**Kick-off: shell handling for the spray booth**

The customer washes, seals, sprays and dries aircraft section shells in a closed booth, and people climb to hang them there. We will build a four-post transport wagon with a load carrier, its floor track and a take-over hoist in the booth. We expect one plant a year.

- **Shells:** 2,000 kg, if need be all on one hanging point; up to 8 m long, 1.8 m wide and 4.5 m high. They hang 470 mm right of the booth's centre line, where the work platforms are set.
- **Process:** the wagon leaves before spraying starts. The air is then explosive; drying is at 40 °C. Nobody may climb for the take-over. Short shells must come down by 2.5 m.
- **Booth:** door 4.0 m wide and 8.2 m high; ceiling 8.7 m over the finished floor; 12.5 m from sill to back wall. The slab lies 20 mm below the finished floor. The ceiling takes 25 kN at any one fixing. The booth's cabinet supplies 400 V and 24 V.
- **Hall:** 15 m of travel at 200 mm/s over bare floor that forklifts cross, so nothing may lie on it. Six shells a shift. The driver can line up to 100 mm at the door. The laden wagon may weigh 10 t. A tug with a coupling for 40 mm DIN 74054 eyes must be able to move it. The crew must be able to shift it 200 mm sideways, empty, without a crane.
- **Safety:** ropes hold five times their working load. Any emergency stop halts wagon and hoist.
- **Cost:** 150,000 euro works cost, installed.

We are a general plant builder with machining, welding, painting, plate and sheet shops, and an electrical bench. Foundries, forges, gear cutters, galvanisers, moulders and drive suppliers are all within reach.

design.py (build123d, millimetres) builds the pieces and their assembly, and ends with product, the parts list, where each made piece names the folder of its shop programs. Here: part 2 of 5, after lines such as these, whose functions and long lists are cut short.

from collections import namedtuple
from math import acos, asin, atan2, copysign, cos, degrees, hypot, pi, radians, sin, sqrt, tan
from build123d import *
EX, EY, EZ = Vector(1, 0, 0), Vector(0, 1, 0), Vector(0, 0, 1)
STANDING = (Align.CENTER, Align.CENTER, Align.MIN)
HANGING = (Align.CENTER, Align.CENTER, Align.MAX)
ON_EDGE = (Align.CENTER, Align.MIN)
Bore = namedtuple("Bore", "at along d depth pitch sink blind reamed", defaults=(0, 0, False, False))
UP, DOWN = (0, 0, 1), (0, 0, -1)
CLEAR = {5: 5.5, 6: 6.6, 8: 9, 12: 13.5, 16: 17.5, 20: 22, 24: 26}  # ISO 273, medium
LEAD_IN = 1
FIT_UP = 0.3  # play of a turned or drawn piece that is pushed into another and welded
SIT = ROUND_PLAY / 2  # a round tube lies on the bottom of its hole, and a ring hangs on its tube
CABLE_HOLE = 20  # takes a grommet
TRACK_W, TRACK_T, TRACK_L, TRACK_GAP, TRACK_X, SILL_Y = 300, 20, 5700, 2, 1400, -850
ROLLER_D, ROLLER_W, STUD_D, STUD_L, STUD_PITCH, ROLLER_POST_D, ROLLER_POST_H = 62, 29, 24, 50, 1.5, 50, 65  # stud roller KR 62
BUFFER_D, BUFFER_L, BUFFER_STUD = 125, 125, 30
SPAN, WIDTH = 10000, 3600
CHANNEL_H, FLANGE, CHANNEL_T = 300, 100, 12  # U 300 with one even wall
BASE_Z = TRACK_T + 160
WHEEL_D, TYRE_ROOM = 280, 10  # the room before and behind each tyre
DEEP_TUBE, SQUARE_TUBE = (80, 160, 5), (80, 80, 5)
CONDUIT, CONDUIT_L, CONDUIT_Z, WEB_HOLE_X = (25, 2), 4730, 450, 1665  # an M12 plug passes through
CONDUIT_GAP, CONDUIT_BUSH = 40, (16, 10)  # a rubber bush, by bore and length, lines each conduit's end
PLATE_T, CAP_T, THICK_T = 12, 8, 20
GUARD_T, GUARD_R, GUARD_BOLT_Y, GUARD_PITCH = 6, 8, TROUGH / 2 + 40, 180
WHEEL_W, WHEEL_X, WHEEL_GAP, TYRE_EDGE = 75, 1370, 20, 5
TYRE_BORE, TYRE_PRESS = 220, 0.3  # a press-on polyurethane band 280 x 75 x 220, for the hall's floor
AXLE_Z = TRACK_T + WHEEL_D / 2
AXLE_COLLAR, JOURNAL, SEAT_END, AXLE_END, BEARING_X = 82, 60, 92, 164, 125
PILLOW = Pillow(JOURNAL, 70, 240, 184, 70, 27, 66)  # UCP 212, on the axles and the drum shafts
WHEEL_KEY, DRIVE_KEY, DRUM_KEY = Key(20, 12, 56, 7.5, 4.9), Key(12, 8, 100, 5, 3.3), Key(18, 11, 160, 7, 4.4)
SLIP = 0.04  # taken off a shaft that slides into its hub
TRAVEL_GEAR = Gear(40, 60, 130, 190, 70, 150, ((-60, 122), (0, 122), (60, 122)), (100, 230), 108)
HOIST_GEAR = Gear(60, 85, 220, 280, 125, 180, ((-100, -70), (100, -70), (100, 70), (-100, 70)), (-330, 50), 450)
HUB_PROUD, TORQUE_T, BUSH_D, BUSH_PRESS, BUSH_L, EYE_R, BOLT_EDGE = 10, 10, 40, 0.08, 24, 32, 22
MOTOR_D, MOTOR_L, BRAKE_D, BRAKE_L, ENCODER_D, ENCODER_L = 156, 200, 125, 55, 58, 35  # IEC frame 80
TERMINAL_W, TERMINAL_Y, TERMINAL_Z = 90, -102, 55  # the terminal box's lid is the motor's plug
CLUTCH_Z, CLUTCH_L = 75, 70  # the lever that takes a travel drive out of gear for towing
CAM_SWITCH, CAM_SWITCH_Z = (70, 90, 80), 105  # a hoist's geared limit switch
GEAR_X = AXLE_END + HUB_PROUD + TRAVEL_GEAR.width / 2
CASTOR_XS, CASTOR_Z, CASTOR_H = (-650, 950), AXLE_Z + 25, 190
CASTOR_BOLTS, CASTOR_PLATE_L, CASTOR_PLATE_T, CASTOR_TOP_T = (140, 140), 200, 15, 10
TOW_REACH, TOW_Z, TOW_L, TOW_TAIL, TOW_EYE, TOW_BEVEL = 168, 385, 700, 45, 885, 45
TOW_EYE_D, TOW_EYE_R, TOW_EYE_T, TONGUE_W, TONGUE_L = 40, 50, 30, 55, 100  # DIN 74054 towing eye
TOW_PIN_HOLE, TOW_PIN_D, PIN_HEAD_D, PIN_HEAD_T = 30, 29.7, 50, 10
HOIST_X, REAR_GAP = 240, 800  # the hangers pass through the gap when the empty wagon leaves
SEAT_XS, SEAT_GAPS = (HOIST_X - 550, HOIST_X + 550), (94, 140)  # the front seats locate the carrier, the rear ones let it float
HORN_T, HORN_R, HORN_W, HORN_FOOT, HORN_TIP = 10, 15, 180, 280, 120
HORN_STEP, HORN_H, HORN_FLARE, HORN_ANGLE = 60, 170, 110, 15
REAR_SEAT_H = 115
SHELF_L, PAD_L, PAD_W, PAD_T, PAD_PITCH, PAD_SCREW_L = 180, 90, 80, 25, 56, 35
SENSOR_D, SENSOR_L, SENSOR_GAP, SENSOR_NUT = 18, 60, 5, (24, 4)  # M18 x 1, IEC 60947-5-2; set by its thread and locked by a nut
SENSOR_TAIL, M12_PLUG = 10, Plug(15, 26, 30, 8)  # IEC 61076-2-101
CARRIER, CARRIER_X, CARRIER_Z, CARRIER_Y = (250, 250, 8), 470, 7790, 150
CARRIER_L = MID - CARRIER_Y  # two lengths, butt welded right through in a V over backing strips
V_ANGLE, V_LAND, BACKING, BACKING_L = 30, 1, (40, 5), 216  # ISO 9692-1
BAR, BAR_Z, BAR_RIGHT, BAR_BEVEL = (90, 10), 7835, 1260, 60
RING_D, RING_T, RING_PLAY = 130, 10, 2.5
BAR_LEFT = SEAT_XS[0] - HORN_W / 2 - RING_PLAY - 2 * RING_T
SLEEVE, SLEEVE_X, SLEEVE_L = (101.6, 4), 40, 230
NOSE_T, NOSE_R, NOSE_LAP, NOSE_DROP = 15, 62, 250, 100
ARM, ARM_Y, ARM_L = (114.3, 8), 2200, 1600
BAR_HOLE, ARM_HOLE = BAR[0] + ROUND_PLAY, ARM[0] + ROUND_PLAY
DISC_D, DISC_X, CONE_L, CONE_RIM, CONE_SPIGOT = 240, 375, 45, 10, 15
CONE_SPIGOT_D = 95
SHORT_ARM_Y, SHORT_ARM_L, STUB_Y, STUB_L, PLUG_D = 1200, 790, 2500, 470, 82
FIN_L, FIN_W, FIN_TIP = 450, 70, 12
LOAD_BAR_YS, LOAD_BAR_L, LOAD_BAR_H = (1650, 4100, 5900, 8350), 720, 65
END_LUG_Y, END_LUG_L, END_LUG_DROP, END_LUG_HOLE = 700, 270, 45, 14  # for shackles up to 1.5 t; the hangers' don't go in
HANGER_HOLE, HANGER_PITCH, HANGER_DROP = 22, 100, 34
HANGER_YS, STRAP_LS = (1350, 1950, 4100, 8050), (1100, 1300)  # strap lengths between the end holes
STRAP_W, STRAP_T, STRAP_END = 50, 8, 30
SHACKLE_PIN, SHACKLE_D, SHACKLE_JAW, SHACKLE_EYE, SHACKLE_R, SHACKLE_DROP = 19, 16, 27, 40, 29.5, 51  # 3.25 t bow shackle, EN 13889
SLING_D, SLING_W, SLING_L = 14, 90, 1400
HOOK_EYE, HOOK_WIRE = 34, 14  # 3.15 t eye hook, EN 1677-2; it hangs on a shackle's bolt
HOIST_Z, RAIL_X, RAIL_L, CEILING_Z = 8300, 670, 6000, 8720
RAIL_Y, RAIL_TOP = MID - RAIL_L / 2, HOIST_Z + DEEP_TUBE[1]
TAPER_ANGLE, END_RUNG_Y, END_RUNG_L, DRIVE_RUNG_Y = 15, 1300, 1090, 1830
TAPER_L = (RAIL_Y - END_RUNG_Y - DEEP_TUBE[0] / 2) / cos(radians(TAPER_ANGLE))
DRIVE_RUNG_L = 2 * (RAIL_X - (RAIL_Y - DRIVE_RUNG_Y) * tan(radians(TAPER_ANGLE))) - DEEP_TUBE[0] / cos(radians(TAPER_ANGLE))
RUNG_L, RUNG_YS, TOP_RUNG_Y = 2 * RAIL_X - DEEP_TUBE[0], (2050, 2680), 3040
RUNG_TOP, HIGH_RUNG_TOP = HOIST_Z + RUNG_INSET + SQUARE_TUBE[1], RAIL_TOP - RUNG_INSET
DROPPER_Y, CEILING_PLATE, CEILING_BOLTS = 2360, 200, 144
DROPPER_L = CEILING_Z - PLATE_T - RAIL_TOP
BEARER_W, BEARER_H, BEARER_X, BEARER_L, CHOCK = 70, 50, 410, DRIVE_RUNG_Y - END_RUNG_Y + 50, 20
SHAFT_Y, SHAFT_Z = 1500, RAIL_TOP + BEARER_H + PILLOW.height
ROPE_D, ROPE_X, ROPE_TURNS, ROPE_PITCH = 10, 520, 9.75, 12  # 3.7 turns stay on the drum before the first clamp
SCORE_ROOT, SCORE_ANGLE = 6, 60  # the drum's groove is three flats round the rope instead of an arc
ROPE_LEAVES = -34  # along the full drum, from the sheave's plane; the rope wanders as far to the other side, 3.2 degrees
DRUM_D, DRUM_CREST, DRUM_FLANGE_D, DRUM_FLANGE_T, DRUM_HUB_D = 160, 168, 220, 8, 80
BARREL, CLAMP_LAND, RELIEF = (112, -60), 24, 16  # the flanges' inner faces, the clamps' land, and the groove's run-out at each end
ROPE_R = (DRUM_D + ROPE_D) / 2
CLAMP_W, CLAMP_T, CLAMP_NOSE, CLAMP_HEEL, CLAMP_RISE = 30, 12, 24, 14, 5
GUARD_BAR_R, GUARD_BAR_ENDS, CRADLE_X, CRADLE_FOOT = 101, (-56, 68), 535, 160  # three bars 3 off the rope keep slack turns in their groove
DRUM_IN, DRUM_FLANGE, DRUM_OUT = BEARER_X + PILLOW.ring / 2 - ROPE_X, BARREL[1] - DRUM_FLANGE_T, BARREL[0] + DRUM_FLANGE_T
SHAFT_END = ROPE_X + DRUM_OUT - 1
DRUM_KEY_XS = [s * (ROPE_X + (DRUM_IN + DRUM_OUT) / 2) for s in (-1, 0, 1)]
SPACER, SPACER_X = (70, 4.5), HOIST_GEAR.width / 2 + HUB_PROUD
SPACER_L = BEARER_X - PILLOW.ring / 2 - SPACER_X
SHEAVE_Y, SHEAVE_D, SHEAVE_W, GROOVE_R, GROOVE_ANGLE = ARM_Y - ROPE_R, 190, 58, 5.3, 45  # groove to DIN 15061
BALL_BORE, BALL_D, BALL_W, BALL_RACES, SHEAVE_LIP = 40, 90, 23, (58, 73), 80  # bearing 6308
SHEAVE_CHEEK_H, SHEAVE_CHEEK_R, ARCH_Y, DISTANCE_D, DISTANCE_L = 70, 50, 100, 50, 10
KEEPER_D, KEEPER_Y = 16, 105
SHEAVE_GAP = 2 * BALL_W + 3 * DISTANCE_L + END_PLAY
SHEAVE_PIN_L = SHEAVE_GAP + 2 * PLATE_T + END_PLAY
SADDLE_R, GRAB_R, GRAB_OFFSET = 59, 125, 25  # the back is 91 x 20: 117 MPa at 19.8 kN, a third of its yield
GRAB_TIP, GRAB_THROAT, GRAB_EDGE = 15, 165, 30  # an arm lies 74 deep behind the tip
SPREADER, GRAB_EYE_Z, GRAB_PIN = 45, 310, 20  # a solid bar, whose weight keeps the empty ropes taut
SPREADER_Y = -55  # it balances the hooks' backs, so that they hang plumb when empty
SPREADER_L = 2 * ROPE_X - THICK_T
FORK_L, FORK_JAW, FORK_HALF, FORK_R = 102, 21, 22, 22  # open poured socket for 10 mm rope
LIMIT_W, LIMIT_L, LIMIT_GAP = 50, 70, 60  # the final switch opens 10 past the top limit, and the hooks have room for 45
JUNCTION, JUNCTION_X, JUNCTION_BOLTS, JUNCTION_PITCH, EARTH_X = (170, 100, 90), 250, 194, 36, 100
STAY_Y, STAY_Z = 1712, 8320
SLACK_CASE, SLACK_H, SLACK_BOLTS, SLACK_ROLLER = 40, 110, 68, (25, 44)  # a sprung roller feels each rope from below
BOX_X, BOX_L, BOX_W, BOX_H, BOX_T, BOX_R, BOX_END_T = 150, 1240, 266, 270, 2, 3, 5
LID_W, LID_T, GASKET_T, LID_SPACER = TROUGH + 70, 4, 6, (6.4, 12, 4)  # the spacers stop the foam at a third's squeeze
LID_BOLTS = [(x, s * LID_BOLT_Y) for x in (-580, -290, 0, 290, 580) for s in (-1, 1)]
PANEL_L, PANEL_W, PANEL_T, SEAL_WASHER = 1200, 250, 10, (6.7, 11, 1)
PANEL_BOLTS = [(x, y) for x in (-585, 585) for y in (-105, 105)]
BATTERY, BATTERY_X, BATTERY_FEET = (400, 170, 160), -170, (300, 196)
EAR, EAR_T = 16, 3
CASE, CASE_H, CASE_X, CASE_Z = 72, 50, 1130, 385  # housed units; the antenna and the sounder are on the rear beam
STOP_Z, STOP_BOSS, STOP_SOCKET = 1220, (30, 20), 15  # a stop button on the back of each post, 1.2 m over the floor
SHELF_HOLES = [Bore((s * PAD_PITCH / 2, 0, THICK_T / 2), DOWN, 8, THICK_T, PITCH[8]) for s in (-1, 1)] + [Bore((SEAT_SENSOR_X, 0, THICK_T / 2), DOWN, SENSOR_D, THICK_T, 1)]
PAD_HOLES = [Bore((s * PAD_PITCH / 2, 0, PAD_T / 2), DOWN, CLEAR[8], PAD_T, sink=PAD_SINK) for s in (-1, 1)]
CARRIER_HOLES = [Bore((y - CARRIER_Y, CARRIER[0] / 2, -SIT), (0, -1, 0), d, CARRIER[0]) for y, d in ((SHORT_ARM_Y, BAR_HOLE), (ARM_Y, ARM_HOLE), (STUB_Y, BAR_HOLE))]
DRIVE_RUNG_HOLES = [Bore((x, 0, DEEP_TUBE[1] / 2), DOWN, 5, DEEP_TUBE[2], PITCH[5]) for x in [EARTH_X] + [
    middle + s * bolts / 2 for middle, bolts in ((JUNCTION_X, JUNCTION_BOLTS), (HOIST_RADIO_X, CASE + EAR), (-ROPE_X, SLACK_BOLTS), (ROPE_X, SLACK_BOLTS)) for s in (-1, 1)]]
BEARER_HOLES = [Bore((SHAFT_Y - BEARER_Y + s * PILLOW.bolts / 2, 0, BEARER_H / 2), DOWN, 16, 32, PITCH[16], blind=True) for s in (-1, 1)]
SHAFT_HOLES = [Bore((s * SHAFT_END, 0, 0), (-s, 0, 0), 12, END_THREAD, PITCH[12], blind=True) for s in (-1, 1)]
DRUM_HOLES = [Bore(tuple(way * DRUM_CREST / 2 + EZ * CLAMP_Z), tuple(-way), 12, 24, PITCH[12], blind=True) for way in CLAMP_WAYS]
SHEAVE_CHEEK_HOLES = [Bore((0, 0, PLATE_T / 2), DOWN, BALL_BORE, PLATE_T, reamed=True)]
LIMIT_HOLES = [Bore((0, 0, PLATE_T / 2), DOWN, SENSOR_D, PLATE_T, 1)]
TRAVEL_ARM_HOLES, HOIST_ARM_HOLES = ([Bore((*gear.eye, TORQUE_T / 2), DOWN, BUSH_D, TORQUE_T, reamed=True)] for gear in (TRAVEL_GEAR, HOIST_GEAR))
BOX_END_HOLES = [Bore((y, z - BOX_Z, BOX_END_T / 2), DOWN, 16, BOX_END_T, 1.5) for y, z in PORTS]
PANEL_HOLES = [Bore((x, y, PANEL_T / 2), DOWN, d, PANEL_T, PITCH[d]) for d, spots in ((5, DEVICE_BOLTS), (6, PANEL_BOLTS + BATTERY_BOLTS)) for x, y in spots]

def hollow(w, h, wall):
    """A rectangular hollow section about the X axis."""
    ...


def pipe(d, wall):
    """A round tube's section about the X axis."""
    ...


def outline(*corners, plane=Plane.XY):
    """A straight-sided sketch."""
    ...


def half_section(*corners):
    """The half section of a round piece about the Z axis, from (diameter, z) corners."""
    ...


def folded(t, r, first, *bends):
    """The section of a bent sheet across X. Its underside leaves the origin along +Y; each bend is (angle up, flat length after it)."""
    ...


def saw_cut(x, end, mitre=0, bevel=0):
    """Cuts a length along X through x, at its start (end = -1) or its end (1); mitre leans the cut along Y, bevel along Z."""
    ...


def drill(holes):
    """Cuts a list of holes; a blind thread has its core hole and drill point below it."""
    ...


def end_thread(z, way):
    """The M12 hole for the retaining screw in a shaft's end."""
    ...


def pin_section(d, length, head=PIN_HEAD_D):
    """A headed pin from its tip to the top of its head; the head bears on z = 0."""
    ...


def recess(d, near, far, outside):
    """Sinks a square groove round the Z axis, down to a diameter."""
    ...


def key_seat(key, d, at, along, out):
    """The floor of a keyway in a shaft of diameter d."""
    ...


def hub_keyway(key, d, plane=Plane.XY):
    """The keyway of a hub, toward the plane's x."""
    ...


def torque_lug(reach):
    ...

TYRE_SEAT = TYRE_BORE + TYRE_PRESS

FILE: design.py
def make_seat_horn():
    """One side of a carrier seat. Its top flares and tapers, to catch the end bar and its rings."""
    reach, lean = HORN_R + HORN_T, radians(HORN_ANGLE)
    flare = Plane((0, HORN_H + reach * sin(lean), reach * (1 - cos(lean))), x_dir=EX, z_dir=(0, -sin(lean), cos(lean)))
    with BuildPart() as horn:
        extrude(folded(HORN_T, HORN_R, HORN_H, (HORN_ANGLE, HORN_T)), amount=HORN_W / 2, both=True)
        with BuildSketch() as foot:
            Rectangle(HORN_FOOT, HORN_STEP + 20, align=ON_EDGE)
            chamfer(foot.vertices().group_by(Axis.Y)[-1], 20)
        extrude(amount=HORN_T)
        with BuildSketch(flare) as tip:
            Polygon((-HORN_W / 2, HORN_T), (HORN_W / 2, HORN_T), (HORN_TIP / 2, HORN_FLARE), (-HORN_TIP / 2, HORN_FLARE), align=None)
            fillet(tip.vertices().group_by(Axis.Y)[-1], 40)
        extrude(amount=HORN_T)
    return horn.part


def make_seat_cheek():
    """One side of a rear seat; it is low and stands back, so that it takes a carrier that is still warm, and the posts can lean."""
    with BuildPart() as cheek:
        with BuildSketch() as plan:
            Rectangle(HORN_W, REAR_SEAT_H, align=ON_EDGE)
            fillet(plan.vertices().group_by(Axis.Y)[-1], 15)
        extrude(amount=HORN_T)
    return cheek.part


def seat_shelf(gap):
    with BuildPart() as shelf:
        with BuildSketch():
            Rectangle(SHELF_L, gap)
        extrude(amount=THICK_T / 2, both=True)
        drill(SHELF_HOLES)
    return shelf.part


def make_front_shelf():
    return seat_shelf(SEAT_GAPS[0])


def make_rear_shelf():
    return seat_shelf(SEAT_GAPS[1])


def make_wear_pad():
    with BuildPart() as pad:
        with BuildSketch(Plane.YZ):
            Rectangle(PAD_W, PAD_T)
        extrude(amount=PAD_L / 2, both=True)
        drill(PAD_HOLES)
    return pad.part


# ======================================================================== Carrier

def make_carrier_beam():
    """Its end is bevelled all round for the splice."""
    wide = CARRIER[2] - V_LAND
    with BuildPart() as beam:
        extrude(hollow(*CARRIER), amount=CARRIER_L)
        end = beam.faces().sort_by(Axis.X)[-1]
        chamfer(end.outer_wire().edges(), wide, wide * tan(radians(V_ANGLE)), reference=end)
        drill(CARRIER_HOLES)
    return beam.part


def make_backing_strip():
    with BuildPart() as strip:
        with BuildSketch(Plane.YZ):
            Rectangle(*BACKING)
        extrude(amount=BACKING_L / 2, both=True)
    return strip.part


def make_carrier_cap():
    with BuildPart() as cap:
        with BuildSketch():
            RectangleRounded(CARRIER[0] - CARRIER[2], CARRIER[1] - CARRIER[2], 1.5 * CARRIER[2])
        extrude(amount=CAP_T / 2, both=True)
    return cap.part


def make_carrier_nose():
    lap, low = CARRIER_Y + NOSE_LAP, CARRIER_Z - NOSE_DROP - BAR_Z
    with BuildPart() as nose:
        with BuildSketch() as plan:
            Polygon((-NOSE_R, -NOSE_R), (NOSE_R, -NOSE_R), (CARRIER_Y, low), (lap, low), (lap, NOSE_R), (-NOSE_R, NOSE_R), align=None)
            fillet(plan.vertices(), 40)
        extrude(amount=NOSE_T / 2, both=True)
        with Locations((0, SIT)):
            Hole(BAR_HOLE / 2)
    return nose.part


def make_end_bar():
    with BuildPart() as bar:
        extrude(pipe(*BAR), amount=BAR_RIGHT - BAR_LEFT + BAR[0])
        saw_cut(BAR_RIGHT - BAR_LEFT, 1, bevel=BAR_BEVEL)
    return bar.part


def make_bar_ring():
    with BuildPart() as ring:
        with BuildSketch():
            Circle(RING_D / 2)
        extrude(amount=RING_T / 2, both=True)
        Hole(BAR_HOLE / 2)
    return ring.part


def make_bar_sleeve():
    with BuildPart() as sleeve:
        extrude(pipe(*SLEEVE), amount=SLEEVE_L)
    return sleeve.part


def make_cross_arm():
    with BuildPart() as arm:
        extrude(pipe(*ARM), amount=ARM_L / 2, both=True)
    return arm.part


def make_arm_disc():
    with BuildPart() as disc:
        with BuildSketch():
            Circle(DISC_D / 2)
        extrude(amount=PLATE_T / 2, both=True)
        Hole(ARM_HOLE / 2)
    return disc.part


CONE_SECTION = [(CONE_SPIGOT_D - 2 * LEAD_IN, -CONE_SPIGOT), (CONE_SPIGOT_D, LEAD_IN - CONE_SPIGOT), (CONE_SPIGOT_D, 0), (RING_D, 0),
                (DISC_D, CONE_L - CONE_RIM), (DISC_D, CONE_L - LEAD_IN), (DISC_D - 2 * LEAD_IN, CONE_L)]


def make_arm_cone():
    with BuildPart() as cone:
        revolve(half_section((0, -CONE_SPIGOT), *CONE_SECTION, (0, CONE_L)), Axis.Z)
    return cone.part


def make_short_arm():
    with BuildPart() as arm:
        extrude(pipe(*BAR), amount=SHORT_ARM_L / 2, both=True)
    return arm.part


def make_stub_arm():
    with BuildPart() as arm:
        extrude(pipe(*BAR), amount=STUB_L / 2, both=True)
    return arm.part


def make_arm_plug():
    with BuildPart() as plug:
        with BuildSketch():
            Circle(PLUG_D / 2)
        extrude(amount=CAP_T)
    return plug.part


def make_arm_gusset():
    with BuildPart() as gusset:
        extrude(outline((0, 0), (FIN_L, 0), (FIN_L, FIN_TIP), (0, FIN_W)), amount=PLATE_T / 2, both=True)
    return gusset.part


def hanger_plate(length, thick=THICK_T, drop=HANGER_DROP, hole=HANGER_HOLE):
    with BuildPart() as bar:
        with BuildSketch() as plan:
            Rectangle(length, LOAD_BAR_H, align=ON_EDGE)
            chamfer(plan.vertices().group_by(Axis.Y)[-1], 30)
        extrude(amount=thick / 2, both=True)
        with Locations((0, drop)), GridLocations(HANGER_PITCH, 0, length // HANGER_PITCH, 1):
            Hole(hole / 2)
    return bar.part


def make_load_bar():
    return hanger_plate(LOAD_BAR_L)


def make_end_lug():
    """It takes a shell's steadying lines, not its weight."""
    return hanger_plate(END_LUG_L, PLATE_T, END_LUG_DROP, END_LUG_HOLE)


def strap(length):
    """A hanger strap; its last three holes set the hook's height."""
    with BuildPart() as flat:
        with BuildSketch(), Locations((length / 2, 0)):
            SlotOverall(length + 2 * STRAP_END, STRAP_W)
        extrude(amount=STRAP_T / 2, both=True)
        with Locations((0, 0), *[(length - k * HANGER_PITCH, 0) for k in range(3)]):
            Hole(HANGER_HOLE / 2)
    return flat.part


def make_short_strap():
    return strap(STRAP_LS[0])


def make_long_strap():
    return strap(STRAP_LS[1])


# ======================================================================== Hoist

def make_hoist_rail():
    with BuildPart() as rail:
        extrude(hollow(*DEEP_TUBE), amount=RAIL_L / 2, both=True)
    return rail.part


def make_hoist_taper():
    with BuildPart() as taper:
        extrude(hollow(*DEEP_TUBE), amount=TAPER_L + DEEP_TUBE[0], both=True)
        saw_cut(0, -1, mitre=TAPER_ANGLE)
        saw_cut(TAPER_L, 1, mitre=TAPER_ANGLE)
    return taper.part


def make_end_rung():
    with BuildPart() as rung:
        extrude(hollow(*DEEP_TUBE), amount=END_RUNG_L / 2, both=True)
    return rung.part


def make_rung_cap():
    with BuildPart() as cap:
        with BuildSketch():
            RectangleRounded(DEEP_TUBE[0] - DEEP_TUBE[2], DEEP_TUBE[1] - DEEP_TUBE[2], 1.5 * DEEP_TUBE[2])
        extrude(amount=CAP_T / 2, both=True)
    return cap.part


def make_drive_rung():
    with BuildPart() as rung:
        extrude(hollow(*DEEP_TUBE), amount=RAIL_X, both=True)
        for end in (-1, 1):
            saw_cut(end * DRIVE_RUNG_L / 2, end, mitre=end * TAPER_ANGLE)
        drill(DRIVE_RUNG_HOLES)
    return rung.part


def make_rung():
    with BuildPart() as rung:
        extrude(hollow(*SQUARE_TUBE), amount=RUNG_L / 2, both=True)
    return rung.part


def make_dropper():
    with BuildPart() as dropper:
        extrude(hollow(*SQUARE_TUBE), amount=DROPPER_L)
    return dropper.part


def make_ceiling_plate():
    with BuildPart() as plate:
        with BuildSketch():
            RectangleRounded(CEILING_PLATE, CEILING_PLATE, 12)
        extrude(amount=PLATE_T)
        with GridLocations(CEILING_BOLTS, CEILING_BOLTS, 2, 2):
            Hole(CLEAR[16] / 2)
    return plate.part


def make_bearer():
    with BuildPart() as bearer:
        with BuildSketch(Plane.YZ):
            Rectangle(BEARER_W, BEARER_H)
        extrude(amount=BEARER_L / 2, both=True)
        drill(BEARER_HOLES)
    return bearer.part


def make_bearing_chock():
    """It takes the ropes' pull off a pillow block's bolts."""
    with BuildPart() as chock:
        with BuildSketch(Plane.YZ):
            Rectangle(CHOCK, CHOCK)
        extrude(amount=BEARER_W / 2 - 5, both=True)
    return chock.part


def make_hoist_lug():
    return torque_lug(SHAFT_Z - HOIST_GEAR.eye[1] - RAIL_TOP)


def make_sheave_cheek():
    """It stands on a high rung and a low one, and steps down behind the spreader; the sheave's pin is its origin."""
    near, far, step = RUNG_YS[0] - SHEAVE_Y - 25, RUNG_YS[1] - SHEAVE_Y + 25, ROPE_R + ARCH_Y
    high, low = HIGH_RUNG_TOP - SHAFT_Z, RUNG_TOP - SHAFT_Z
    with BuildPart() as cheek:
        with BuildSketch() as plan:
            Polygon((near, high), (step, high), (step, low), (far, low), (far, low + SHEAVE_CHEEK_H), (step + 2 * SHEAVE_CHEEK_H, low + SHEAVE_CHEEK_H),
                    (KEEPER_Y + KEEPER_D, SHEAVE_CHEEK_R), (-SHEAVE_CHEEK_R, SHEAVE_CHEEK_R), (near, high + SHEAVE_CHEEK_H), align=None)
            fillet([v for v in plan.vertices() if v.Y > high + 1], 30)
            fillet([v for v in plan.vertices() if abs(v.X - step) < 1], 10)
        extrude(amount=PLATE_T / 2, both=True)
        drill(SHEAVE_CHEEK_HOLES)
    return cheek.part


def make_rope_keeper():
    """It ties a sheave's cheeks together, and keeps a slack rope in the groove."""
    with BuildPart() as keeper:
        with BuildSketch(Plane.YZ):
            Circle(KEEPER_D / 2)
        extrude(amount=SHEAVE_GAP / 2, both=True)
    return keeper.part


GUARD_BARS = [(-GUARD_BAR_R, 0), (0, -GUARD_BAR_R), (GUARD_BAR_R, 0)]


def make_guard_cradle():
    """It holds the three bars round the lower half of a drum; the drum's axis is its origin."""
    low, wide = RAIL_TOP - SHAFT_Z, GUARD_BAR_R + 2 * KEEPER_D
    with BuildPart() as cradle:
        with BuildSketch():
            Polygon((-CRADLE_FOOT / 2, low), (CRADLE_FOOT / 2, low), (wide, low / 2), (wide, KEEPER_D), (-wide, KEEPER_D), (-wide, low / 2), align=None)
            Circle(GUARD_BAR_R, mode=Mode.SUBTRACT)
            with Locations(*GUARD_BARS):
                Circle((KEEPER_D + FIT_UP) / 2, mode=Mode.SUBTRACT)
        extrude(amount=PLATE_T / 2, both=True)
    return cradle.part


def make_guard_bar():
    with BuildPart() as bar:
        with BuildSketch(Plane.YZ):
            Circle(KEEPER_D / 2)
        extrude(amount=GUARD_BAR_ENDS[1] - GUARD_BAR_ENDS[0])
    return bar.part


def make_limit_bracket():
    with BuildPart() as bracket:
        with BuildSketch(), Locations((0, (LIMIT_W - LIMIT_L) / 2)):
            RectangleRounded(LIMIT_W, LIMIT_L, 8)
        extrude(amount=PLATE_T / 2, both=True)
        drill(LIMIT_HOLES)
    return bracket.part


def make_cable_stay():
    """It holds the brake's and the encoder's cable behind the motor, beside the carrier's way"""
    root = DRIVE_RUNG_Y - DEEP_TUBE[0] / 2 - STAY_Y
    with BuildPart() as stay:
        with BuildSketch() as plan, Locations((root, 0)):
            Rectangle(root + JUNCTION_PITCH / 2 + LIMIT_W / 2, LIMIT_W, align=(Align.MAX, Align.CENTER))
            fillet(plan.vertices().group_by(Axis.X)[0], 15)
        extrude(amount=CAP_T)
        with GridLocations(JUNCTION_PITCH, 0, 2, 1):
            Hole(CABLE_HOLE / 2)
    return stay.part


def make_drum_shaft():
    with BuildPart() as shaft:
        with BuildSketch(Plane.YZ):
            Circle((HOIST_GEAR.bore - SLIP) / 2)
        extrude(amount=SHAFT_END, both=True)
        for x in DRUM_KEY_XS:
            extrude(key_seat(DRUM_KEY, HOIST_GEAR.bore, x, EX, EZ), amount=DRUM_KEY.h, mode=Mode.SUBTRACT)
        drill(SHAFT_HOLES)
    return shaft.part


def make_shaft_spacer():
    with BuildPart() as spacer:
        extrude(pipe(*SPACER), amount=SPACER_L)
    return spacer.part


SCORE_START, SCORE_TURNS = ROPE_LEAVES - 1.5 * ROPE_PITCH, 11
DRUM_RECESSES = [(DRUM_CREST, *BARREL), (DRUM_D - 1, BARREL[0] - CLAMP_LAND, BARREL[0] - CLAMP_LAND - RELIEF), (DRUM_D - 1, BARREL[1] + RELIEF, BARREL[1])]
DRUM_OUTSIDE = [(DRUM_FLANGE_D - 2 * LEAD_IN, DRUM_OUT), (DRUM_FLANGE_D, DRUM_OUT - LEAD_IN), (DRUM_FLANGE_D, DRUM_FLANGE + LEAD_IN),
                (DRUM_FLANGE_D - 2 * LEAD_IN, DRUM_FLANGE), (DRUM_HUB_D, DRUM_FLANGE), (DRUM_HUB_D, DRUM_IN + LEAD_IN), (DRUM_HUB_D - 2 * LEAD_IN, DRUM_IN)]
DRUM_INSIDE = [(HOIST_GEAR.bore + 2 * LEAD_IN, DRUM_OUT), (HOIST_GEAR.bore, DRUM_OUT - 3), (HOIST_GEAR.bore, DRUM_IN + LEAD_IN), (HOIST_GEAR.bore + 2 * LEAD_IN, DRUM_IN)]


def rope_drum(left):
    """The two drums of a shaft have opposite hands, so that their side pulls cancel."""
    helix = Helix(ROPE_PITCH, ROPE_PITCH, DRUM_D / 2, lefthand=left)
    flank = [(d, SCORE_ROOT / 2 + (d - DRUM_D) / 2 * tan(radians(SCORE_ANGLE / 2))) for d in (DRUM_D, DRUM_CREST + 0.6)]
    with BuildPart() as drum:
        revolve(half_section(*DRUM_OUTSIDE, *DRUM_INSIDE[::-1]), Axis.Z)
        for sizes in DRUM_RECESSES:
            recess(*sizes, DRUM_FLANGE_D)
        turn = sweep(half_section(*flank, *[(d, -z) for d, z in flank[::-1]]), path=helix, is_frenet=True, mode=Mode.PRIVATE)
        for k in range(SCORE_TURNS):
            add(Pos(0, 0, SCORE_START + k * ROPE_PITCH) * turn, mode=Mode.SUBTRACT)
        extrude(hub_keyway(DRUM_KEY, HOIST_GEAR.bore), amount=DRUM_OUT, both=True, mode=Mode.SUBTRACT)
        drill(DRUM_HOLES)
    return drum.part


def make_left_drum():
    return rope_drum(left=True)


def make_right_drum():
    return rope_drum(left=False)


def make_hoist_torque_arm():
    (y, z), (eye_y, eye_z) = (v + BOLT_EDGE for v in HOIST_GEAR.bolts[2]), HOIST_GEAR.eye
    with BuildPart() as arm:
        with BuildSketch() as plan:
            Polygon((y, -z), (y, z), (eye_y - EYE_R, z), (eye_y - EYE_R, eye_z - EYE_R), (-y, -z), align=None)
            fillet(plan.vertices(), 20)
        extrude(amount=TORQUE_T / 2, both=True)
        Hole(HOIST_GEAR.hub_d / 2 + 5)
        with Locations(*HOIST_GEAR.bolts):
            Hole(CLEAR[12] / 2)
        drill(HOIST_ARM_HOLES)
    return arm.part


SHEAVE_RIM = [(SHEAVE_D - 2 * LEAD_IN, SHEAVE_W / 2), (SHEAVE_D, SHEAVE_W / 2 - LEAD_IN), (SHEAVE_D, LEAD_IN - SHEAVE_W / 2), (SHEAVE_D - 2 * LEAD_IN, -SHEAVE_W / 2)]
SHEAVE_BORE = BALL_D - 0.015  # M7: the outer rings turn
SHEAVE_SEAT = [(BALL_D + 2 * LEAD_IN, SHEAVE_W / 2), (SHEAVE_BORE, SHEAVE_W / 2 - LEAD_IN), (SHEAVE_BORE, DISTANCE_L / 2), (SHEAVE_LIP, DISTANCE_L / 2)]
SHEAVE_INSIDE = SHEAVE_SEAT + [(d, -z) for d, z in SHEAVE_SEAT[::-1]]


def make_sheave():
    half = GROOVE_ANGLE / 2
    with BuildPart() as sheave:
        revolve(half_section(*SHEAVE_RIM, *SHEAVE_INSIDE[::-1]), Axis.Z)
        with BuildSketch(Plane.XZ):
            with BuildLine():
                root = CenterArc((DRUM_D / 2 + GROOVE_R, 0), GROOVE_R, 90 + half, 180 - GROOVE_ANGLE)
                flanks = PolarLine(root @ 0, 2 * ROPE_D, half), PolarLine(root @ 1, 2 * ROPE_D, -half)
                Line(flanks[0] @ 1, flanks[1] @ 1)
            make_face()
        revolve(axis=Axis.Z, mode=Mode.SUBTRACT)
    return sheave.part


SHEAVE_PIN_D = BALL_BORE - SLIP  # g6 once it is plated: the inner rings stand still


def make_sheave_pin():
    with BuildPart() as pin:
        revolve(half_section((0, -SHEAVE_PIN_L), *pin_section(SHEAVE_PIN_D, SHEAVE_PIN_L), (0, PIN_HEAD_T)), Axis.Z)
        drill(end_thread(-SHEAVE_PIN_L, UP))
    return pin.part


DISTANCE_BORE = BALL_BORE + 0.2


def make_distance_ring():
    with BuildPart() as ring:
        Cylinder(DISTANCE_D / 2, DISTANCE_L, align=STANDING)
        Hole(DISTANCE_BORE / 2)
    return ring.part


def make_grab_hook():
    """Open toward the door: the wagon's last creep slides a cross arm over its tip. The saddle's centre is its origin."""
    nose, top, chin = SPREADER_Y - SPREADER / 2 - 8, GRAB_EYE_Z + GRAB_EDGE + 2, GRAB_EYE_Z - GRAB_EDGE - 5
    with BuildPart() as hook:
        with BuildSketch() as plan:
            with BuildLine():
                saddle, brow = CenterArc((0, 0), SADDLE_R, 180, 180), CenterArc((0, GRAB_THROAT), SADDLE_R, 0, 90)
                heel, shoulder = CenterArc((GRAB_OFFSET, 0), GRAB_R, 180, 180), CenterArc((GRAB_OFFSET, GRAB_THROAT), GRAB_R, 0, 35)
                Polyline(saddle @ 0, (-SADDLE_R, GRAB_TIP), (GRAB_OFFSET - GRAB_R, GRAB_TIP), heel @ 0)
                Line(saddle @ 1, brow @ 0)
                Line(heel @ 1, shoulder @ 0)
                Polyline(brow @ 1, (nose, chin), (nose, top), (GRAB_EDGE, top), shoulder @ 1)
            make_face()
            fillet([v for v in plan.vertices() if v.Y > GRAB_THROAT + 1 and v.X > -1], 40)
            fillet([v for v in plan.vertices() if v.Y > 1 and v.X < -SADDLE_R + 1], 8)
        extrude(amount=THICK_T / 2, both=True)
        with Locations((0, GRAB_EYE_Z)):
            Hole(CLEAR[GRAB_PIN] / 2)
    return hook.part


def make_spreader():
    with BuildPart() as spreader:
        with BuildSketch(Plane.YZ):
            Rectangle(SPREADER, SPREADER)
        extrude(amount=SPREADER_L / 2, both=True)
    return spreader.part


# ======================================================================== Control box

def make_box_half():
    """The trough is too deep for the brake: it is two halves, welded along its floor"""
    bend = BOX_R + BOX_T
    with BuildPart() as half:
        section = folded(BOX_T, BOX_R, BOX_W / 2 - bend, (90, BOX_H - bend - BOX_R), (-90, (LID_W - BOX_W) / 2 - BOX_R))
        extrude(section, amount=BOX_L / 2, both=True)
        with Locations(*[(x, y) for x, y in LID_BOLTS + PANEL_BOLTS if y > 0]):
            Hole(CLEAR[6] / 2)
    return half.part


def make_box_end():
    """It reaches past the flanges' bends, so that the gasket's seat is unbroken."""
    with BuildPart() as end:
        with BuildSketch() as plan:
            Rectangle(BOX_W + 2 * BOX_R + BOX_T, BOX_H + BOX_T, align=ON_EDGE)
            fillet(plan.vertices().group_by(Axis.Y)[0], BOX_R + BOX_T)
        extrude(amount=BOX_END_T / 2, both=True)
        drill(BOX_END_HOLES)
    return end.part


def make_box_gasket():
    with BuildPart() as gasket:
        with BuildSketch():
            RectangleRounded(BOX_L + 4 * BOX_END_T, LID_W, 6)
            RectangleRounded(BOX_L - 2 * BOX_END_T, BOX_W, 6, mode=Mode.SUBTRACT)
        extrude(amount=GASKET_T)
        with Locations(*LID_BOLTS):
            Hole(LID_SPACER[1] / 2)
    return gasket.part


def make_box_lid():
    with BuildPart() as lid:
        with BuildSketch():
            RectangleRounded(BOX_L + 4 * BOX_END_T, LID_W, 6)
        extrude(amount=LID_T)
        with Locations(*LID_BOLTS):
            Hole(CLEAR[6] / 2)
    return lid.part


def make_mounting_panel():
    with BuildPart() as panel:
        with BuildSketch():
            RectangleRounded(PANEL_L, PANEL_W, 6)
        extrude(amount=PANEL_T / 2, both=True)
        drill(PANEL_HOLES)
    return panel.part


# ======================================================================== Bought parts, to their catalogue sizes

HEXAGON = {12: (18, 7.5, 10.8), 16: (24, 10, 14.8), 19: (29, 10, 16), 20: (30, 12.5, 18), 24: (36, 15, 21.5)}  # across flats, head, nut
WASHER = {16: (17, 30, 3), 20: (21, 37, 3), 24: (25, 44, 4)}
CAP_HEAD = {5: (8.5, 4), 6: (10, 5)}  # head, key


def hex_bolt(d, length):
    flats, head, _ = HEXAGON[d]
    with BuildPart() as bolt:
        with BuildSketch():
            RegularPolygon(flats / 2, 6, major_radius=False)
        extrude(amount=head)
        Cylinder(d / 2, length, align=HANGING)
    return bolt.part


def hex_nut(d, size=None):
    flats, high = size or HEXAGON[d][::2]
    with BuildPart() as nut:
        with BuildSketch():
            RegularPolygon(flats / 2, 6, major_radius=False)
        extrude(amount=high)
        Hole(d / 2)
    return nut.part


def make_buffer_nut():
    """ISO 7040, with its nylon ring."""
    flats, _, high = HEXAGON[12]
    with BuildPart() as nut:
        with BuildSketch():
            RegularPolygon(flats / 2, 6, major_radius=False)
        extrude(amount=high)
        with Locations((0, 0, high)):
            Cone(8.4, 7.2, 3.6, align=STANDING)
        Hole(6)
    return nut.part


def plain_ring(bore, outside, high):
    with BuildPart() as ring:
        Cylinder(outside / 2, high, align=STANDING)
        Hole(bore / 2)
    return ring.part


def cap_screw(d, length):
    head, key = CAP_HEAD[d]
    with BuildPart() as screw:
        Cylinder(head / 2, d, align=STANDING)
        Cylinder(d / 2, length, align=HANGING)
        with BuildSketch(Plane.XY.offset(d)):
            RegularPolygon(key / 2, 6, major_radius=False)
        extrude(amount=-0.55 * d, mode=Mode.SUBTRACT)
    return screw.part


def make_pad_screw():
    with BuildPart() as screw:
        revolve(half_section((0, 0), (17.9, 0), (8, -4.95), (8, -PAD_SCREW_L), (0, -PAD_SCREW_L)), Axis.Z)
        with BuildSketch():
            RegularPolygon(2.5, 6, major_radius=False)
        extrude(amount=-3.5, mode=Mode.SUBTRACT)
    return screw.part


def parallel_key(key):
    with BuildPart() as bar:
        with BuildSketch():
            SlotOverall(key.l, key.w)
        extrude(amount=key.h)
    return bar.part

def pillow_ring_section(play=0):
    """The inner ring's outside, with the band of its balls."""
    neck, band, half = PILLOW.bore + 12 + play, PILLOW.bore + 36 + play, 12 + play / 2
    return [(neck, -PILLOW.ring / 2), (neck, -half), (band, -half), (band, half), (neck, half), (neck, PILLOW.ring / 2)]


def pillow_housing():
    """The shaft runs along Z, and the foot lies toward +X."""
    with BuildPart() as housing:
        with BuildSketch():
            Circle(PILLOW.height - 2)
            Rectangle(PILLOW.height, 2 * PILLOW.height - 12, align=(Align.MIN, Align.CENTER))
        extrude(amount=PILLOW.width / 2 - 12, both=True)
        with BuildSketch(Plane.YZ.offset(PILLOW.height)):
            RectangleRounded(PILLOW.length, PILLOW.width, 12)
            with GridLocations(PILLOW.bolts, 0, 2, 1):
                Circle(CLEAR[16] / 2, mode=Mode.SUBTRACT)
        extrude(amount=-PILLOW.foot)
        revolve(half_section((0, -PILLOW.ring / 2), *pillow_ring_section(0.1), (0, PILLOW.ring / 2)), Axis.Z, mode=Mode.SUBTRACT)
    return housing.part


def pillow_ring():
    with BuildPart() as ring:
        revolve(half_section((PILLOW.bore, -PILLOW.ring / 2), *pillow_ring_section(), (PILLOW.bore, PILLOW.ring / 2)), Axis.Z)
    return ring.part


def ball_ring(d, play=0):
    """A ring of a sheave bearing, from its seat of diameter d to the races; the balls are a band on the inner one"""
    shoulder, band, edge = BALL_RACES[0] + play, BALL_RACES[1] + play, 4 - play / 2
    with BuildPart() as ring:
        revolve(half_section((d, 0), (shoulder, 0), (shoulder, edge), (band, edge), (band, BALL_W - edge), (shoulder, BALL_W - edge), (shoulder, BALL_W), (d, BALL_W)), Axis.Z)
    return ring.part


GEAR_WALL, GEAR_THREAD = 25, 20


def gear_case(gear):
    """The hollow shaft runs along X, and the motor stands on +Z."""
    with BuildPart() as case:
        with BuildSketch(Plane.YZ) as side, Locations((0, -gear.nose)):
            Rectangle(gear.depth, gear.nose + gear.neck, align=ON_EDGE)
            fillet(side.vertices().group_by(Axis.Y)[0], gear.nose - 10)
            fillet(side.vertices().group_by(Axis.Y)[-1], 12)
        extrude(amount=gear.width / 2, both=True)
        chamfer(case.faces().filter_by(Axis.X).edges(), 4)
        with BuildSketch(Plane.YZ):
            Circle(gear.nose - 10)
            Rectangle(2 * gear.nose - 40, gear.neck - 15, align=ON_EDGE)
        extrude(amount=gear.width / 2 - GEAR_WALL, both=True, mode=Mode.SUBTRACT)
        with Locations(Plane.YZ):
            Hole(gear.hub_d / 2 + 0.05)
        with Locations((0, 0, gear.neck)):
            Hole(13, 20)
        drill([Bore((-gear.width / 2, y, z), EX, 12, GEAR_THREAD) for y, z in gear.bolts])
    return case.part


def gear_hub(gear):
    """The hollow shaft with its last wheel; the stages before it and all teeth are left out"""
    with BuildPart() as hub:
        with Locations(Plane.YZ):
            Cylinder(gear.hub_d / 2, gear.width + 2 * HUB_PROUD)
            Cylinder(gear.hub_d / 2 + 5, gear.width - 2 * GEAR_WALL - 0.1)
            with Locations((0, 0, 13)):
                Cylinder(gear.nose - 14, 22, align=STANDING)
            Hole(gear.bore / 2)
        key = DRIVE_KEY if gear is TRAVEL_GEAR else DRUM_KEY
        extrude(hub_keyway(key, gear.bore, Plane((0, 0, 0), x_dir=EZ, z_dir=EX)), amount=gear.width, both=True, mode=Mode.SUBTRACT)
    return hub.part


def make_stator():
    """The ribbed frame with its end shields, winding and terminal box."""
    with BuildPart() as stator:
        Cylinder(MOTOR_D / 2 - 10, MOTOR_L, align=STANDING)
        with PolarLocations(MOTOR_D / 2 - 7, 16):
            Box(12, 4, MOTOR_L, align=STANDING)
        with Locations((0, 0, 0), (0, 0, MOTOR_L - 18)):
            Cylinder(MOTOR_D / 2, 18, align=STANDING)
        with BuildSketch(Plane.XZ.offset(50)), Locations((0, TERMINAL_Z)):
            RectangleRounded(TERMINAL_W, TERMINAL_W, 8)
        extrude(amount=75)
        room = half_section((0, 0), (20.1, 0), (20.1, 20), (120, 20), (120, 50), (71, 50), (71, 150), (120, 150), (120, 180), (20.1, 180), (20.1, MOTOR_L), (0, MOTOR_L))
        revolve(room, Axis.Z, mode=Mode.SUBTRACT)
    return stator.part


def rotor(gear):
    """From the pinion up: shaft, cage, brake disc and the encoder's code disc."""
    tip, top = gear.hub_d / 2 + 8 - gear.neck, MOTOR_L + BRAKE_L
    with BuildPart() as shaft:
        for d, low, high in ((24, tip, tip + 30), (20, tip, MOTOR_L + 20), (26, 20.05, 179.95), (70, 50, 150), (96, MOTOR_L + 6, MOTOR_L + 14), (10, MOTOR_L, top + 18), (40, top + 16, top + 18)):
            with Locations((0, 0, low)):
                Cylinder(d / 2, high - low, align=STANDING)
    return shaft.part


def make_brake():
    with BuildPart() as brake:
        revolve(half_section((22, 0), (BRAKE_D, 0), (BRAKE_D, BRAKE_L - 5), (BRAKE_D - 10, BRAKE_L), (22, BRAKE_L), (22, 14.2), (100, 14.2), (100, 5.8), (22, 5.8)), Axis.Z)
    return brake.part


def make_encoder():
    with BuildPart() as encoder:
        revolve(half_section((11, 0), (ENCODER_D, 0), (ENCODER_D, ENCODER_L - 2), (ENCODER_D - 4, ENCODER_L), (0, ENCODER_L), (0, 21), (44, 21), (44, 13), (11, 13)), Axis.Z)
    return encoder.part


def make_clutch_lever():
    """It stands on the gearbox's back, z = 0, and is drawn in gear; it latches out of gear a quarter turn on"""
    with BuildPart() as lever:
        Cylinder(14, 30, align=STANDING)
        with BuildSketch(Plane.XY.offset(20)), Locations((0, CLUTCH_L / 2)):
            SlotCenterToCenter(CLUTCH_L, 18, rotation=90)
        extrude(amount=8)
        with Locations((0, CLUTCH_L, 28)):
            Cylinder(8, 12, align=STANDING)
    return lever.part


def make_cam_switch():
    """The gearbox drives its cams; it lies on the case's side, x = 0."""
    with BuildPart() as switch:
        with BuildSketch(Plane.YZ):
            RectangleRounded(*CAM_SWITCH[1:], 10)
        extrude(amount=CAM_SWITCH[0])
    return switch.part


def make_tyre():
    """Polyurethane on a steel ring. It is drawn as one, and as stretched over its seat, with a quarter of the interference left"""
    half = [(TYRE_SEAT - TYRE_PRESS / 4, 0), (WHEEL_D - 2 * TYRE_EDGE, 0), (WHEEL_D, TYRE_EDGE)]
    with BuildPart() as tyre:
        revolve(half_section(*half, *[(d, WHEEL_W - z) for d, z in half[::-1]]), Axis.Z)
    return tyre.part


def make_tow_eye():
    """A forged eye with its hardened bush; its shank lies along X."""
    ring = TOW_EYE_R - TOW_EYE_D / 2
    with BuildPart() as eye:
        with BuildSketch(Plane.XZ), Locations((TOW_EYE_R - ring / 2, 0)):
            RectangleRounded(ring, TOW_EYE_T, 13)
        revolve(axis=Axis.Z)
        with BuildSketch():
            Rectangle(TOW_EYE - TOW_L + TONGUE_L, TONGUE_W, align=(Align.MIN, Align.CENTER))
            Circle(TOW_EYE_R - ring / 2, mode=Mode.SUBTRACT)
        extrude(amount=TOW_EYE_T / 2, both=True)
    return eye.part


def roller_section(play=0):
    """The head of a stud roller's stud, with the band of its needles."""
    return [(44 + play, 1), (44 + play, 4 + play / 2), (34 + play, 4 + play / 2), (34 + play, ROLLER_W - 2 - play / 2), (44 + play, ROLLER_W - 2 - play / 2), (44 + play, ROLLER_W + 1)]


def make_roller_stud():
    with BuildPart() as stud:
        revolve(half_section((0, -STUD_L), (STUD_D, -STUD_L), (STUD_D, 0), (44, 0), *roller_section()[1:], (0, ROLLER_W + 1)), Axis.Z)
        with BuildSketch(Plane.XY.offset(ROLLER_W + 1)):
            RegularPolygon(7, 6, major_radius=False)
        extrude(amount=-8, mode=Mode.SUBTRACT)
    return stud.part


def make_guide_roller():
    with BuildPart() as roller:
        revolve(half_section(*roller_section(0.1), (ROLLER_D - 2, ROLLER_W + 1), (ROLLER_D, ROLLER_W), (ROLLER_D, 2), (ROLLER_D - 2, 1)), Axis.Z)
    return roller.part


def make_rope_clamp():
    """Its screw is the Z axis; the heel stands on the drum's land, and the nose, toward -X, on the rope."""
    heel = CLAMP_HEEL - 6
    with BuildPart() as clamp:
        extrude(outline((-CLAMP_NOSE, CLAMP_RISE), (heel, CLAMP_RISE), (heel, 0), (CLAMP_HEEL, 0), (CLAMP_HEEL, CLAMP_RISE + CLAMP_T), (-CLAMP_NOSE + 6, CLAMP_RISE + CLAMP_T),
                        (-CLAMP_NOSE, CLAMP_RISE + CLAMP_T / 2), plane=Plane.XZ), amount=CLAMP_W / 2, both=True)
        Hole(CLEAR[12] / 2)
    return clamp.part


def make_castor_fork():
    """The wheel's axis is Y; the top plate lies above it."""
    with BuildPart() as fork:
        with BuildSketch(Plane.XY.offset(CASTOR_H)):
            RectangleRounded(175, 175, 12)
            with GridLocations(*CASTOR_BOLTS, 2, 2):
                Circle(CLEAR[12] / 2, mode=Mode.SUBTRACT)
        extrude(amount=-CASTOR_TOP_T)
        with BuildSketch(Plane.XZ.offset(42), Plane.XZ.offset(-50)):
            Polygon((-28, 0), (28, 0), (75, CASTOR_H - 1), (-75, CASTOR_H - 1), align=None)
            Circle(28)
        extrude(amount=8)
        with Locations(Plane.XZ):
            Cylinder(12.5, 116)
    return fork.part


def make_castor_wheel():
    half = [(25.1, 41.8), (70, 41.8), (80, 10), (WHEEL_D - 70, 10), (WHEEL_D - 56, 35), (WHEEL_D - 10, 35), (WHEEL_D, 30)]
    with BuildPart() as wheel:
        revolve(half_section(*half, *[(d, -z) for d, z in half[::-1]]), Axis.Z)
        with PolarLocations(74, 6, start_angle=30):
            Hole(22)
    return wheel.part


def make_buffer():
    with BuildPart() as buffer:
        Cylinder(BUFFER_D / 2, BUFFER_L, align=STANDING)
        fillet(buffer.edges().sort_by(Axis.Z)[-1], 20)
        Cylinder(6, BUFFER_STUD, align=HANGING)
    return buffer.part


def make_earth_brush():
    reach = BASE_Z - GUARD_T - TRACK_T
    with BuildPart() as brush:
        with BuildSketch():
            RegularPolygon(12, 6, major_radius=False)
        extrude(amount=reach - 50)
        Cylinder(7, reach, align=STANDING)
        Cylinder(6, GUARD_T + CHANNEL_T, align=HANGING)
    return brush.part


def make_sensor():
    """Its sensing face is z = 0."""
    with BuildPart() as sensor:
        Cylinder(SENSOR_D / 2, SENSOR_L - SENSOR_TAIL, align=STANDING)
        Cylinder(6, SENSOR_L, align=STANDING)
    return sensor.part


def make_sensor_plug():
    """An angled plug; its mouth is z = 0, and its cable leaves along X."""
    with BuildPart() as plug:
        Cylinder(M12_PLUG.d / 2, M12_PLUG.h, align=HANGING)
        with Locations(Plane.YZ), Locations((0, M12_PLUG.d / 2 - M12_PLUG.h)):
            Cylinder(6, M12_PLUG.l, align=STANDING)
        Hole(6, M12_PLUG.grip)
    return plug.part


def make_slack_switch():
    """Its roller lever is drawn held down by the taut rope"""
    (d, w), top = SLACK_ROLLER, SHAFT_Z + DRUM_D / 2 - RAIL_TOP
    with BuildPart() as switch:
        with BuildSketch():
            RectangleRounded(SLACK_BOLTS + EAR, SLACK_CASE, 4)
            with GridLocations(SLACK_BOLTS, 0, 2, 1):
                Circle(CLEAR[5] / 2, mode=Mode.SUBTRACT)
        extrude(amount=EAR_T)
        with BuildSketch():
            RectangleRounded(SLACK_CASE, SLACK_CASE, 4)
        extrude(amount=SLACK_H)
        with BuildSketch(Plane.YZ.offset(SLACK_CASE / 2)):
            SlotCenterPoint((SLACK_CASE / 2, (SLACK_H + top) / 2 - d / 2), (SLACK_CASE, top - d / 2), 14)
        extrude(amount=5)
        with Locations(Plane.YZ), Locations((SLACK_CASE, top - d / 2)):
            Cylinder(d / 2, w)
    return switch.part


def make_gland():
    with BuildPart() as gland:
        with BuildSketch():
            RegularPolygon(9.5, 6, major_radius=False)
        extrude(amount=3.5)
        revolve(half_section((0, -8), (16, -8), (16, 0), (15.2, 0), (15.2, 5.5), (21.2, 5.5), (21.2, 19), (15.2, 25), (0, 25)), Axis.Z)
        Hole(5)
    return gland.part


def make_breather():
    with BuildPart() as breather:
        with BuildSketch():
            RegularPolygon(9.5, 6, major_radius=False)
        extrude(amount=5)
        Cylinder(9, 11, align=STANDING)
        Cylinder(8, 8, align=HANGING)
    return breather.part


def make_grommet():
    with BuildPart() as grommet:
        revolve(half_section((6, 3), (CABLE_HOLE + 6, 3), (CABLE_HOLE + 6, 0), (CABLE_HOLE + 1.6, 0), (CABLE_HOLE + 1.6, -CAP_T), (6, -CAP_T)), Axis.Z)
    return grommet.part


def make_conduit_bush():
    (bore, length), collar, shank = CONDUIT_BUSH, CONDUIT[0] - 1, CONDUIT[0] - 2 * CONDUIT[1] + 1
    with BuildPart() as bush:
        revolve(half_section((bore, 3), (collar, 3), (collar, 0), (shank, 0), (shank, -length), (bore, -length)), Axis.Z)
    return bush.part


LUG_T, LUG_L = 1.5, 24


def make_earth_lug():
    with BuildPart() as lug:
        with BuildSketch():
            Circle(6)
            Rectangle(LUG_L, 6, align=(Align.MIN, Align.CENTER))
        extrude(amount=LUG_T)
        Hole(CLEAR[5] / 2)
        with Locations((LUG_L, 0)):
            Box(10, 6, 6, align=(Align.MAX, Align.CENTER, Align.MIN))
    return lug.part


def switch_case():
    """A sealed case on two ears; its leads come in from behind."""
    with BuildPart() as case:
        with BuildSketch():
            RectangleRounded(CASE + 2 * EAR, 2 * EAR, 4)
            with GridLocations(CASE + EAR, 0, 2, 1):
                Circle(CLEAR[5] / 2, mode=Mode.SUBTRACT)
        extrude(amount=EAR_T)
        with BuildSketch():
            RectangleRounded(CASE, CASE, 6)
        extrude(amount=CASE_H)
    return case.part


def make_stop_button():
    """Its leads plug into the boss on its back; the socket on top, toward -Y, passes a seat sensor's lead on."""
    with BuildPart() as button:
        add(switch_case())
        revolve(half_section(*[(d, CASE_H + z) for d, z in ((0, 0), (30, 0), (30, 10), (20, 10), (20, 20), (40, 20), (40, 34), (0, 34))]), Axis.Z)
        fillet(button.edges().sort_by(Axis.Z)[-1], 8)
        Cylinder(STOP_BOSS[0] / 2, STOP_BOSS[1], align=HANGING)
        with Locations(Plane((0, -CASE / 2, CONDUIT[0] / 2), z_dir=-EY)):
            Cylinder(6, STOP_SOCKET, align=STANDING)
    return button.part


def make_isolator():
    with BuildPart() as isolator:
        add(switch_case())
        Cylinder(30, CASE_H + 10, align=STANDING)
        with BuildSketch():
            SlotOverall(56, 14)
        extrude(amount=CASE_H + 32)
    return isolator.part


def make_charge_socket():
    with BuildPart() as socket:
        add(switch_case())
        Cylinder(19, CASE_H + 22, align=STANDING)
        with Locations((0, 0, CASE_H + 22)), PolarLocations(9, 3):
            Hole(3, 18)
    return socket.part


def make_antenna():
    """A housed radio unit under its dome."""
    with BuildPart() as antenna:
        add(switch_case())
        Cylinder(25, CASE_H + 30, align=STANDING)
        fillet(antenna.edges().sort_by(Axis.Z)[-1], 15)
    return antenna.part


def make_sounder():
    with BuildPart() as sounder:
        add(switch_case())
        Cylinder(32, CASE_H + 25, align=STANDING)
        with Locations((0, 0, CASE_H + 25)):
            Cone(8, 26, 20, align=HANGING, mode=Mode.SUBTRACT)
    return sounder.part


POLE_X, POLE_Y, POLE_H = 170, 45, 12


def make_battery():
    with BuildPart() as battery:
        Box(*BATTERY, align=STANDING)
        fillet(battery.edges().filter_by(Axis.Z), 6)
        with BuildSketch():
            RectangleRounded(BATTERY_FEET[0] + 2 * EAR, BATTERY_FEET[1] + 1.5 * EAR, 4)
            with GridLocations(*BATTERY_FEET, 2, 2):
                Circle(CLEAR[6] / 2, mode=Mode.SUBTRACT)
        extrude(amount=EAR_T)
        with Locations((POLE_X, POLE_Y, BATTERY[2]), (POLE_X, -POLE_Y, BATTERY[2])):
            Cylinder(10, POLE_H, align=STANDING)
    return battery.part


STRIP_H, STRIP_PITCH = 10, 12


def panel_device(device, fins=False):
    """A housed unit on two ears, with its plug-in terminal strip on top."""
    with BuildPart() as unit:
        with BuildSketch():
            RectangleRounded(device.l + 2 * EAR, device.w, 4)
            with GridLocations(device.l + EAR, 0, 2, 1):
                Circle(CLEAR[5] / 2, mode=Mode.SUBTRACT)
        extrude(amount=EAR_T)
        with BuildSketch():
            RectangleRounded(device.l, device.w, 5)
        extrude(amount=device.h)
        with Locations((0, 0, device.h)):
            Box(device.l - 8, 16, STRIP_H, align=STANDING)
            if fins:
                with Locations(*[(0, s * y) for s in (-1, 1) for y in (18, 28, 38, 48)]):
                    Box(device.l, 5, 20, align=HANGING, mode=Mode.SUBTRACT)
    return unit.part


JUNCTION_WALL, JUNCTION_STRIP, EARTH_STUD_Y = 6, 20, 25
JUNCTION_GLANDS = [((k * JUNCTION_PITCH, s * JUNCTION[1] / 2, JUNCTION[2] / 2), EY * s) for s in (-1, 1) for k in (-1.5, -0.5, 0.5, 1.5)]


def make_junction_box():
    """With its terminal strip and earth stud, and on its lid the keyed socket for the cabinet's cable."""
    long, wide, high = JUNCTION
    with BuildPart() as box:
        with BuildSketch():
            RectangleRounded(long, wide, 8)
        extrude(amount=high)
        with BuildSketch():
            RectangleRounded(JUNCTION_BOLTS + 20, 40, 5)
            with GridLocations(JUNCTION_BOLTS, 0, 2, 1):
                Circle(CLEAR[5] / 2, mode=Mode.SUBTRACT)
        extrude(amount=EAR_T)
        with Locations((0, 0, JUNCTION_WALL)):
            Box(*[v - 2 * JUNCTION_WALL for v in JUNCTION], align=STANDING, mode=Mode.SUBTRACT)
            Box(long - 40, JUNCTION_STRIP, high / 2 + 5, align=STANDING)
        with BuildSketch(Plane.XY.offset(high)):
            RectangleRounded(94, 44, 5)
            RectangleRounded(84, 34, 3, mode=Mode.SUBTRACT)
        extrude(amount=28)
        with Locations(Plane((-long / 2, EARTH_STUD_Y, high / 2), z_dir=-EX)):
            Cylinder(4, EAR, align=STANDING)
        drill([Bore(at, -out, 16, JUNCTION_WALL) for at, out in JUNCTION_GLANDS])
    return box.part


BOLT_PLAY, BOLT_PROUD = 0.1, 4
SHACKLE_LEG = (SHACKLE_JAW + SHACKLE_D) / 2 + 1
SHACKLE_OUT = SHACKLE_JAW / 2 + SHACKLE_D + 2
SHACKLE_REACH = SHACKLE_DROP + SHACKLE_R - SHACKLE_D / 2  # from the pin's axis to the inside of the bow


def make_shackle_bow():
    """The pin's axis is X, and the bow hangs below it."""
    waist = 14
    flare = degrees(acos((SHACKLE_LEG + waist) / (SHACKLE_R + waist)))
    with BuildPart() as bow:
        with BuildLine(Plane.XZ):
            leg = Line((SHACKLE_LEG, 0), (SHACKLE_LEG, (SHACKLE_R + waist) * sin(radians(flare)) - SHACKLE_DROP))
            out = JernArc(leg @ 1, leg % 1, waist, flare)
            crown = JernArc(out @ 1, out % 1, SHACKLE_R, -180 - 2 * flare)
            back = JernArc(crown @ 1, crown % 1, waist, flare)
            Line(back @ 1, (-SHACKLE_LEG, 0))
        with BuildSketch(), Locations((SHACKLE_LEG, 0)):
            Circle(SHACKLE_D / 2)
        sweep()
        with BuildSketch(Plane.YZ.offset(SHACKLE_JAW / 2), Plane.YZ.offset(-SHACKLE_OUT)):
            Circle(SHACKLE_EYE / 2)
        extrude(amount=SHACKLE_OUT - SHACKLE_JAW / 2)
        with Locations(Plane.YZ):
            Hole((SHACKLE_PIN + BOLT_PLAY) / 2)
    return bow.part


def safety_bolt(d, half):
    """The bolt of a shackle or fork, along X; its lock nut goes on the -X end."""
    with BuildPart() as bolt:
        with BuildSketch(Plane.YZ.offset(half)):
            RegularPolygon(HEXAGON[d][0] / 2, 6, major_radius=False)
        extrude(amount=d / 2)
        with Locations(Plane.YZ.offset(half)):
            Cylinder(d / 2, 2 * half + HEXAGON[d][2] + BOLT_PROUD, align=HANGING)
    return bolt.part


def make_load_hook():
    """An eye hook with its latch shut, in the XZ plane; the middle of its eye is its origin."""
    ring = (HOOK_EYE + HOOK_WIRE) / 2
    with BuildPart() as hook:
        with BuildLine(Plane.XZ):
            shank = Line((0, -ring), (0, -ring - 10))
            neck = JernArc(shank @ 1, shank % 1, 30, 50)
            back = PolarLine(neck @ 1, 8, direction=neck % 1)
            bowl = JernArc(back @ 1, back % 1, 36, -250)
        with BuildSketch(Plane.XY.offset(-ring)):
            RectangleRounded(28, HOOK_WIRE + 4, 6)
        sweep()
        with Locations(Plane.XZ):
            Torus(ring, HOOK_WIRE / 2)
        latch = bowl @ 0.97 - neck @ 0.3
        with Locations(Plane(neck @ 0.3, x_dir=EY, z_dir=latch)):
            Box(10, 3, latch.length, align=STANDING)
    return hook.part


def make_sling():
    """An endless rope in the XZ plane; it hangs by its origin."""
    with BuildPart() as sling:
        with BuildSketch(Plane.XZ, mode=Mode.PRIVATE) as loop, Locations((0, (SLING_D - SLING_L) / 2)):
            SlotOverall(SLING_L, SLING_W, rotation=90)
        path = loop.sketch.wire()
        with BuildSketch(Plane(path @ 0, z_dir=path % 0)):
            Circle(SLING_D / 2)
        sweep(path=path)
    return sling.part


def make_rope_fork():
    """An open socket, poured on the rope; its pin's axis is X."""
    throat = GRAB_EDGE + 8
    with BuildPart() as fork:
        with BuildSketch(Plane.YZ):
            Circle(FORK_R)
            Rectangle(2 * FORK_R, throat + 14, align=ON_EDGE)
        extrude(amount=FORK_HALF, both=True)
        Cone(2 * ROPE_D, 1.3 * ROPE_D, FORK_L, align=STANDING)
        Box(FORK_JAW, 3 * FORK_R, 2 * throat, mode=Mode.SUBTRACT)
        with Locations(Plane.YZ):
            Hole((GRAB_PIN + BOLT_PLAY) / 2)
    return fork.part


# ======================================================================== Places

def lay(at, x=EX, y=EY):
    """Puts a piece's origin at a point, and its X and Y along two directions."""
    return Location(Plane(at, x_dir=x, z_dir=Vector(x).cross(Vector(y))))


def aim(at, z):
    """Puts a round part's origin at a point, and its axis along a direction."""
    return Location(Plane(at, x_dir=EX if abs(Vector(z).X) < 0.5 else EZ, z_dir=z))


def heading(angle, sx, sy):
    """A level direction so many degrees off Y, and the one square to it."""
    a = radians(angle)
    return Vector(sx * sin(a), sy * cos(a), 0), Vector(sx * cos(a), -sy * sin(a), 0)


SIDES = (-1, 1)
ENDS = ((0, 1), (SPAN, -1))  # each portal's y, and the way toward the wagon's middle
CORNERS = [(sx, y, sy) for y, sy in ENDS for sx in SIDES]
TURNED = Rot(0, 0, 180)
END_FRAMES = [Location(), Pos(0, SPAN, 0) * TURNED]
HOIST_FRAMES = [Pos(HOIST_X, 0, 0), Pos(HOIST_X, SPAN, 0) * TURNED]
AXLES = [aim((sx * WHEEL_X, y, AXLE_Z), EX * sx) for sx, y, sy in CORNERS]  # Z points outward, X up
WHEELS = [axle * flip for axle in AXLES for flip in (Location(), Rot(180, 0, 0))]
WHEEL_BEARINGS = [axle * Pos(0, 0, s * BEARING_X) for axle in AXLES for s in SIDES]
TRAVEL_DRIVES = [lay((sx * (WHEEL_X + GEAR_X), SPAN, AXLE_Z), EX * sx, EY * sx) for sx in SIDES]
HOIST_DRIVES = [frame * lay((0, SHAFT_Y, SHAFT_Z), EX, -EY) for frame in HOIST_FRAMES]
TRAVEL_MOTORS = [Pos(at.position) * Pos(0, 0, TRAVEL_GEAR.neck) * TURNED for at in TRAVEL_DRIVES]  # both plugs face the hand holes
HOIST_MOTORS = [at * Pos(0, 0, HOIST_GEAR.neck) for at in HOIST_DRIVES]
GEARS = [(at, TRAVEL_GEAR) for at in TRAVEL_DRIVES] + [(at, HOIST_GEAR) for at in HOIST_DRIVES]
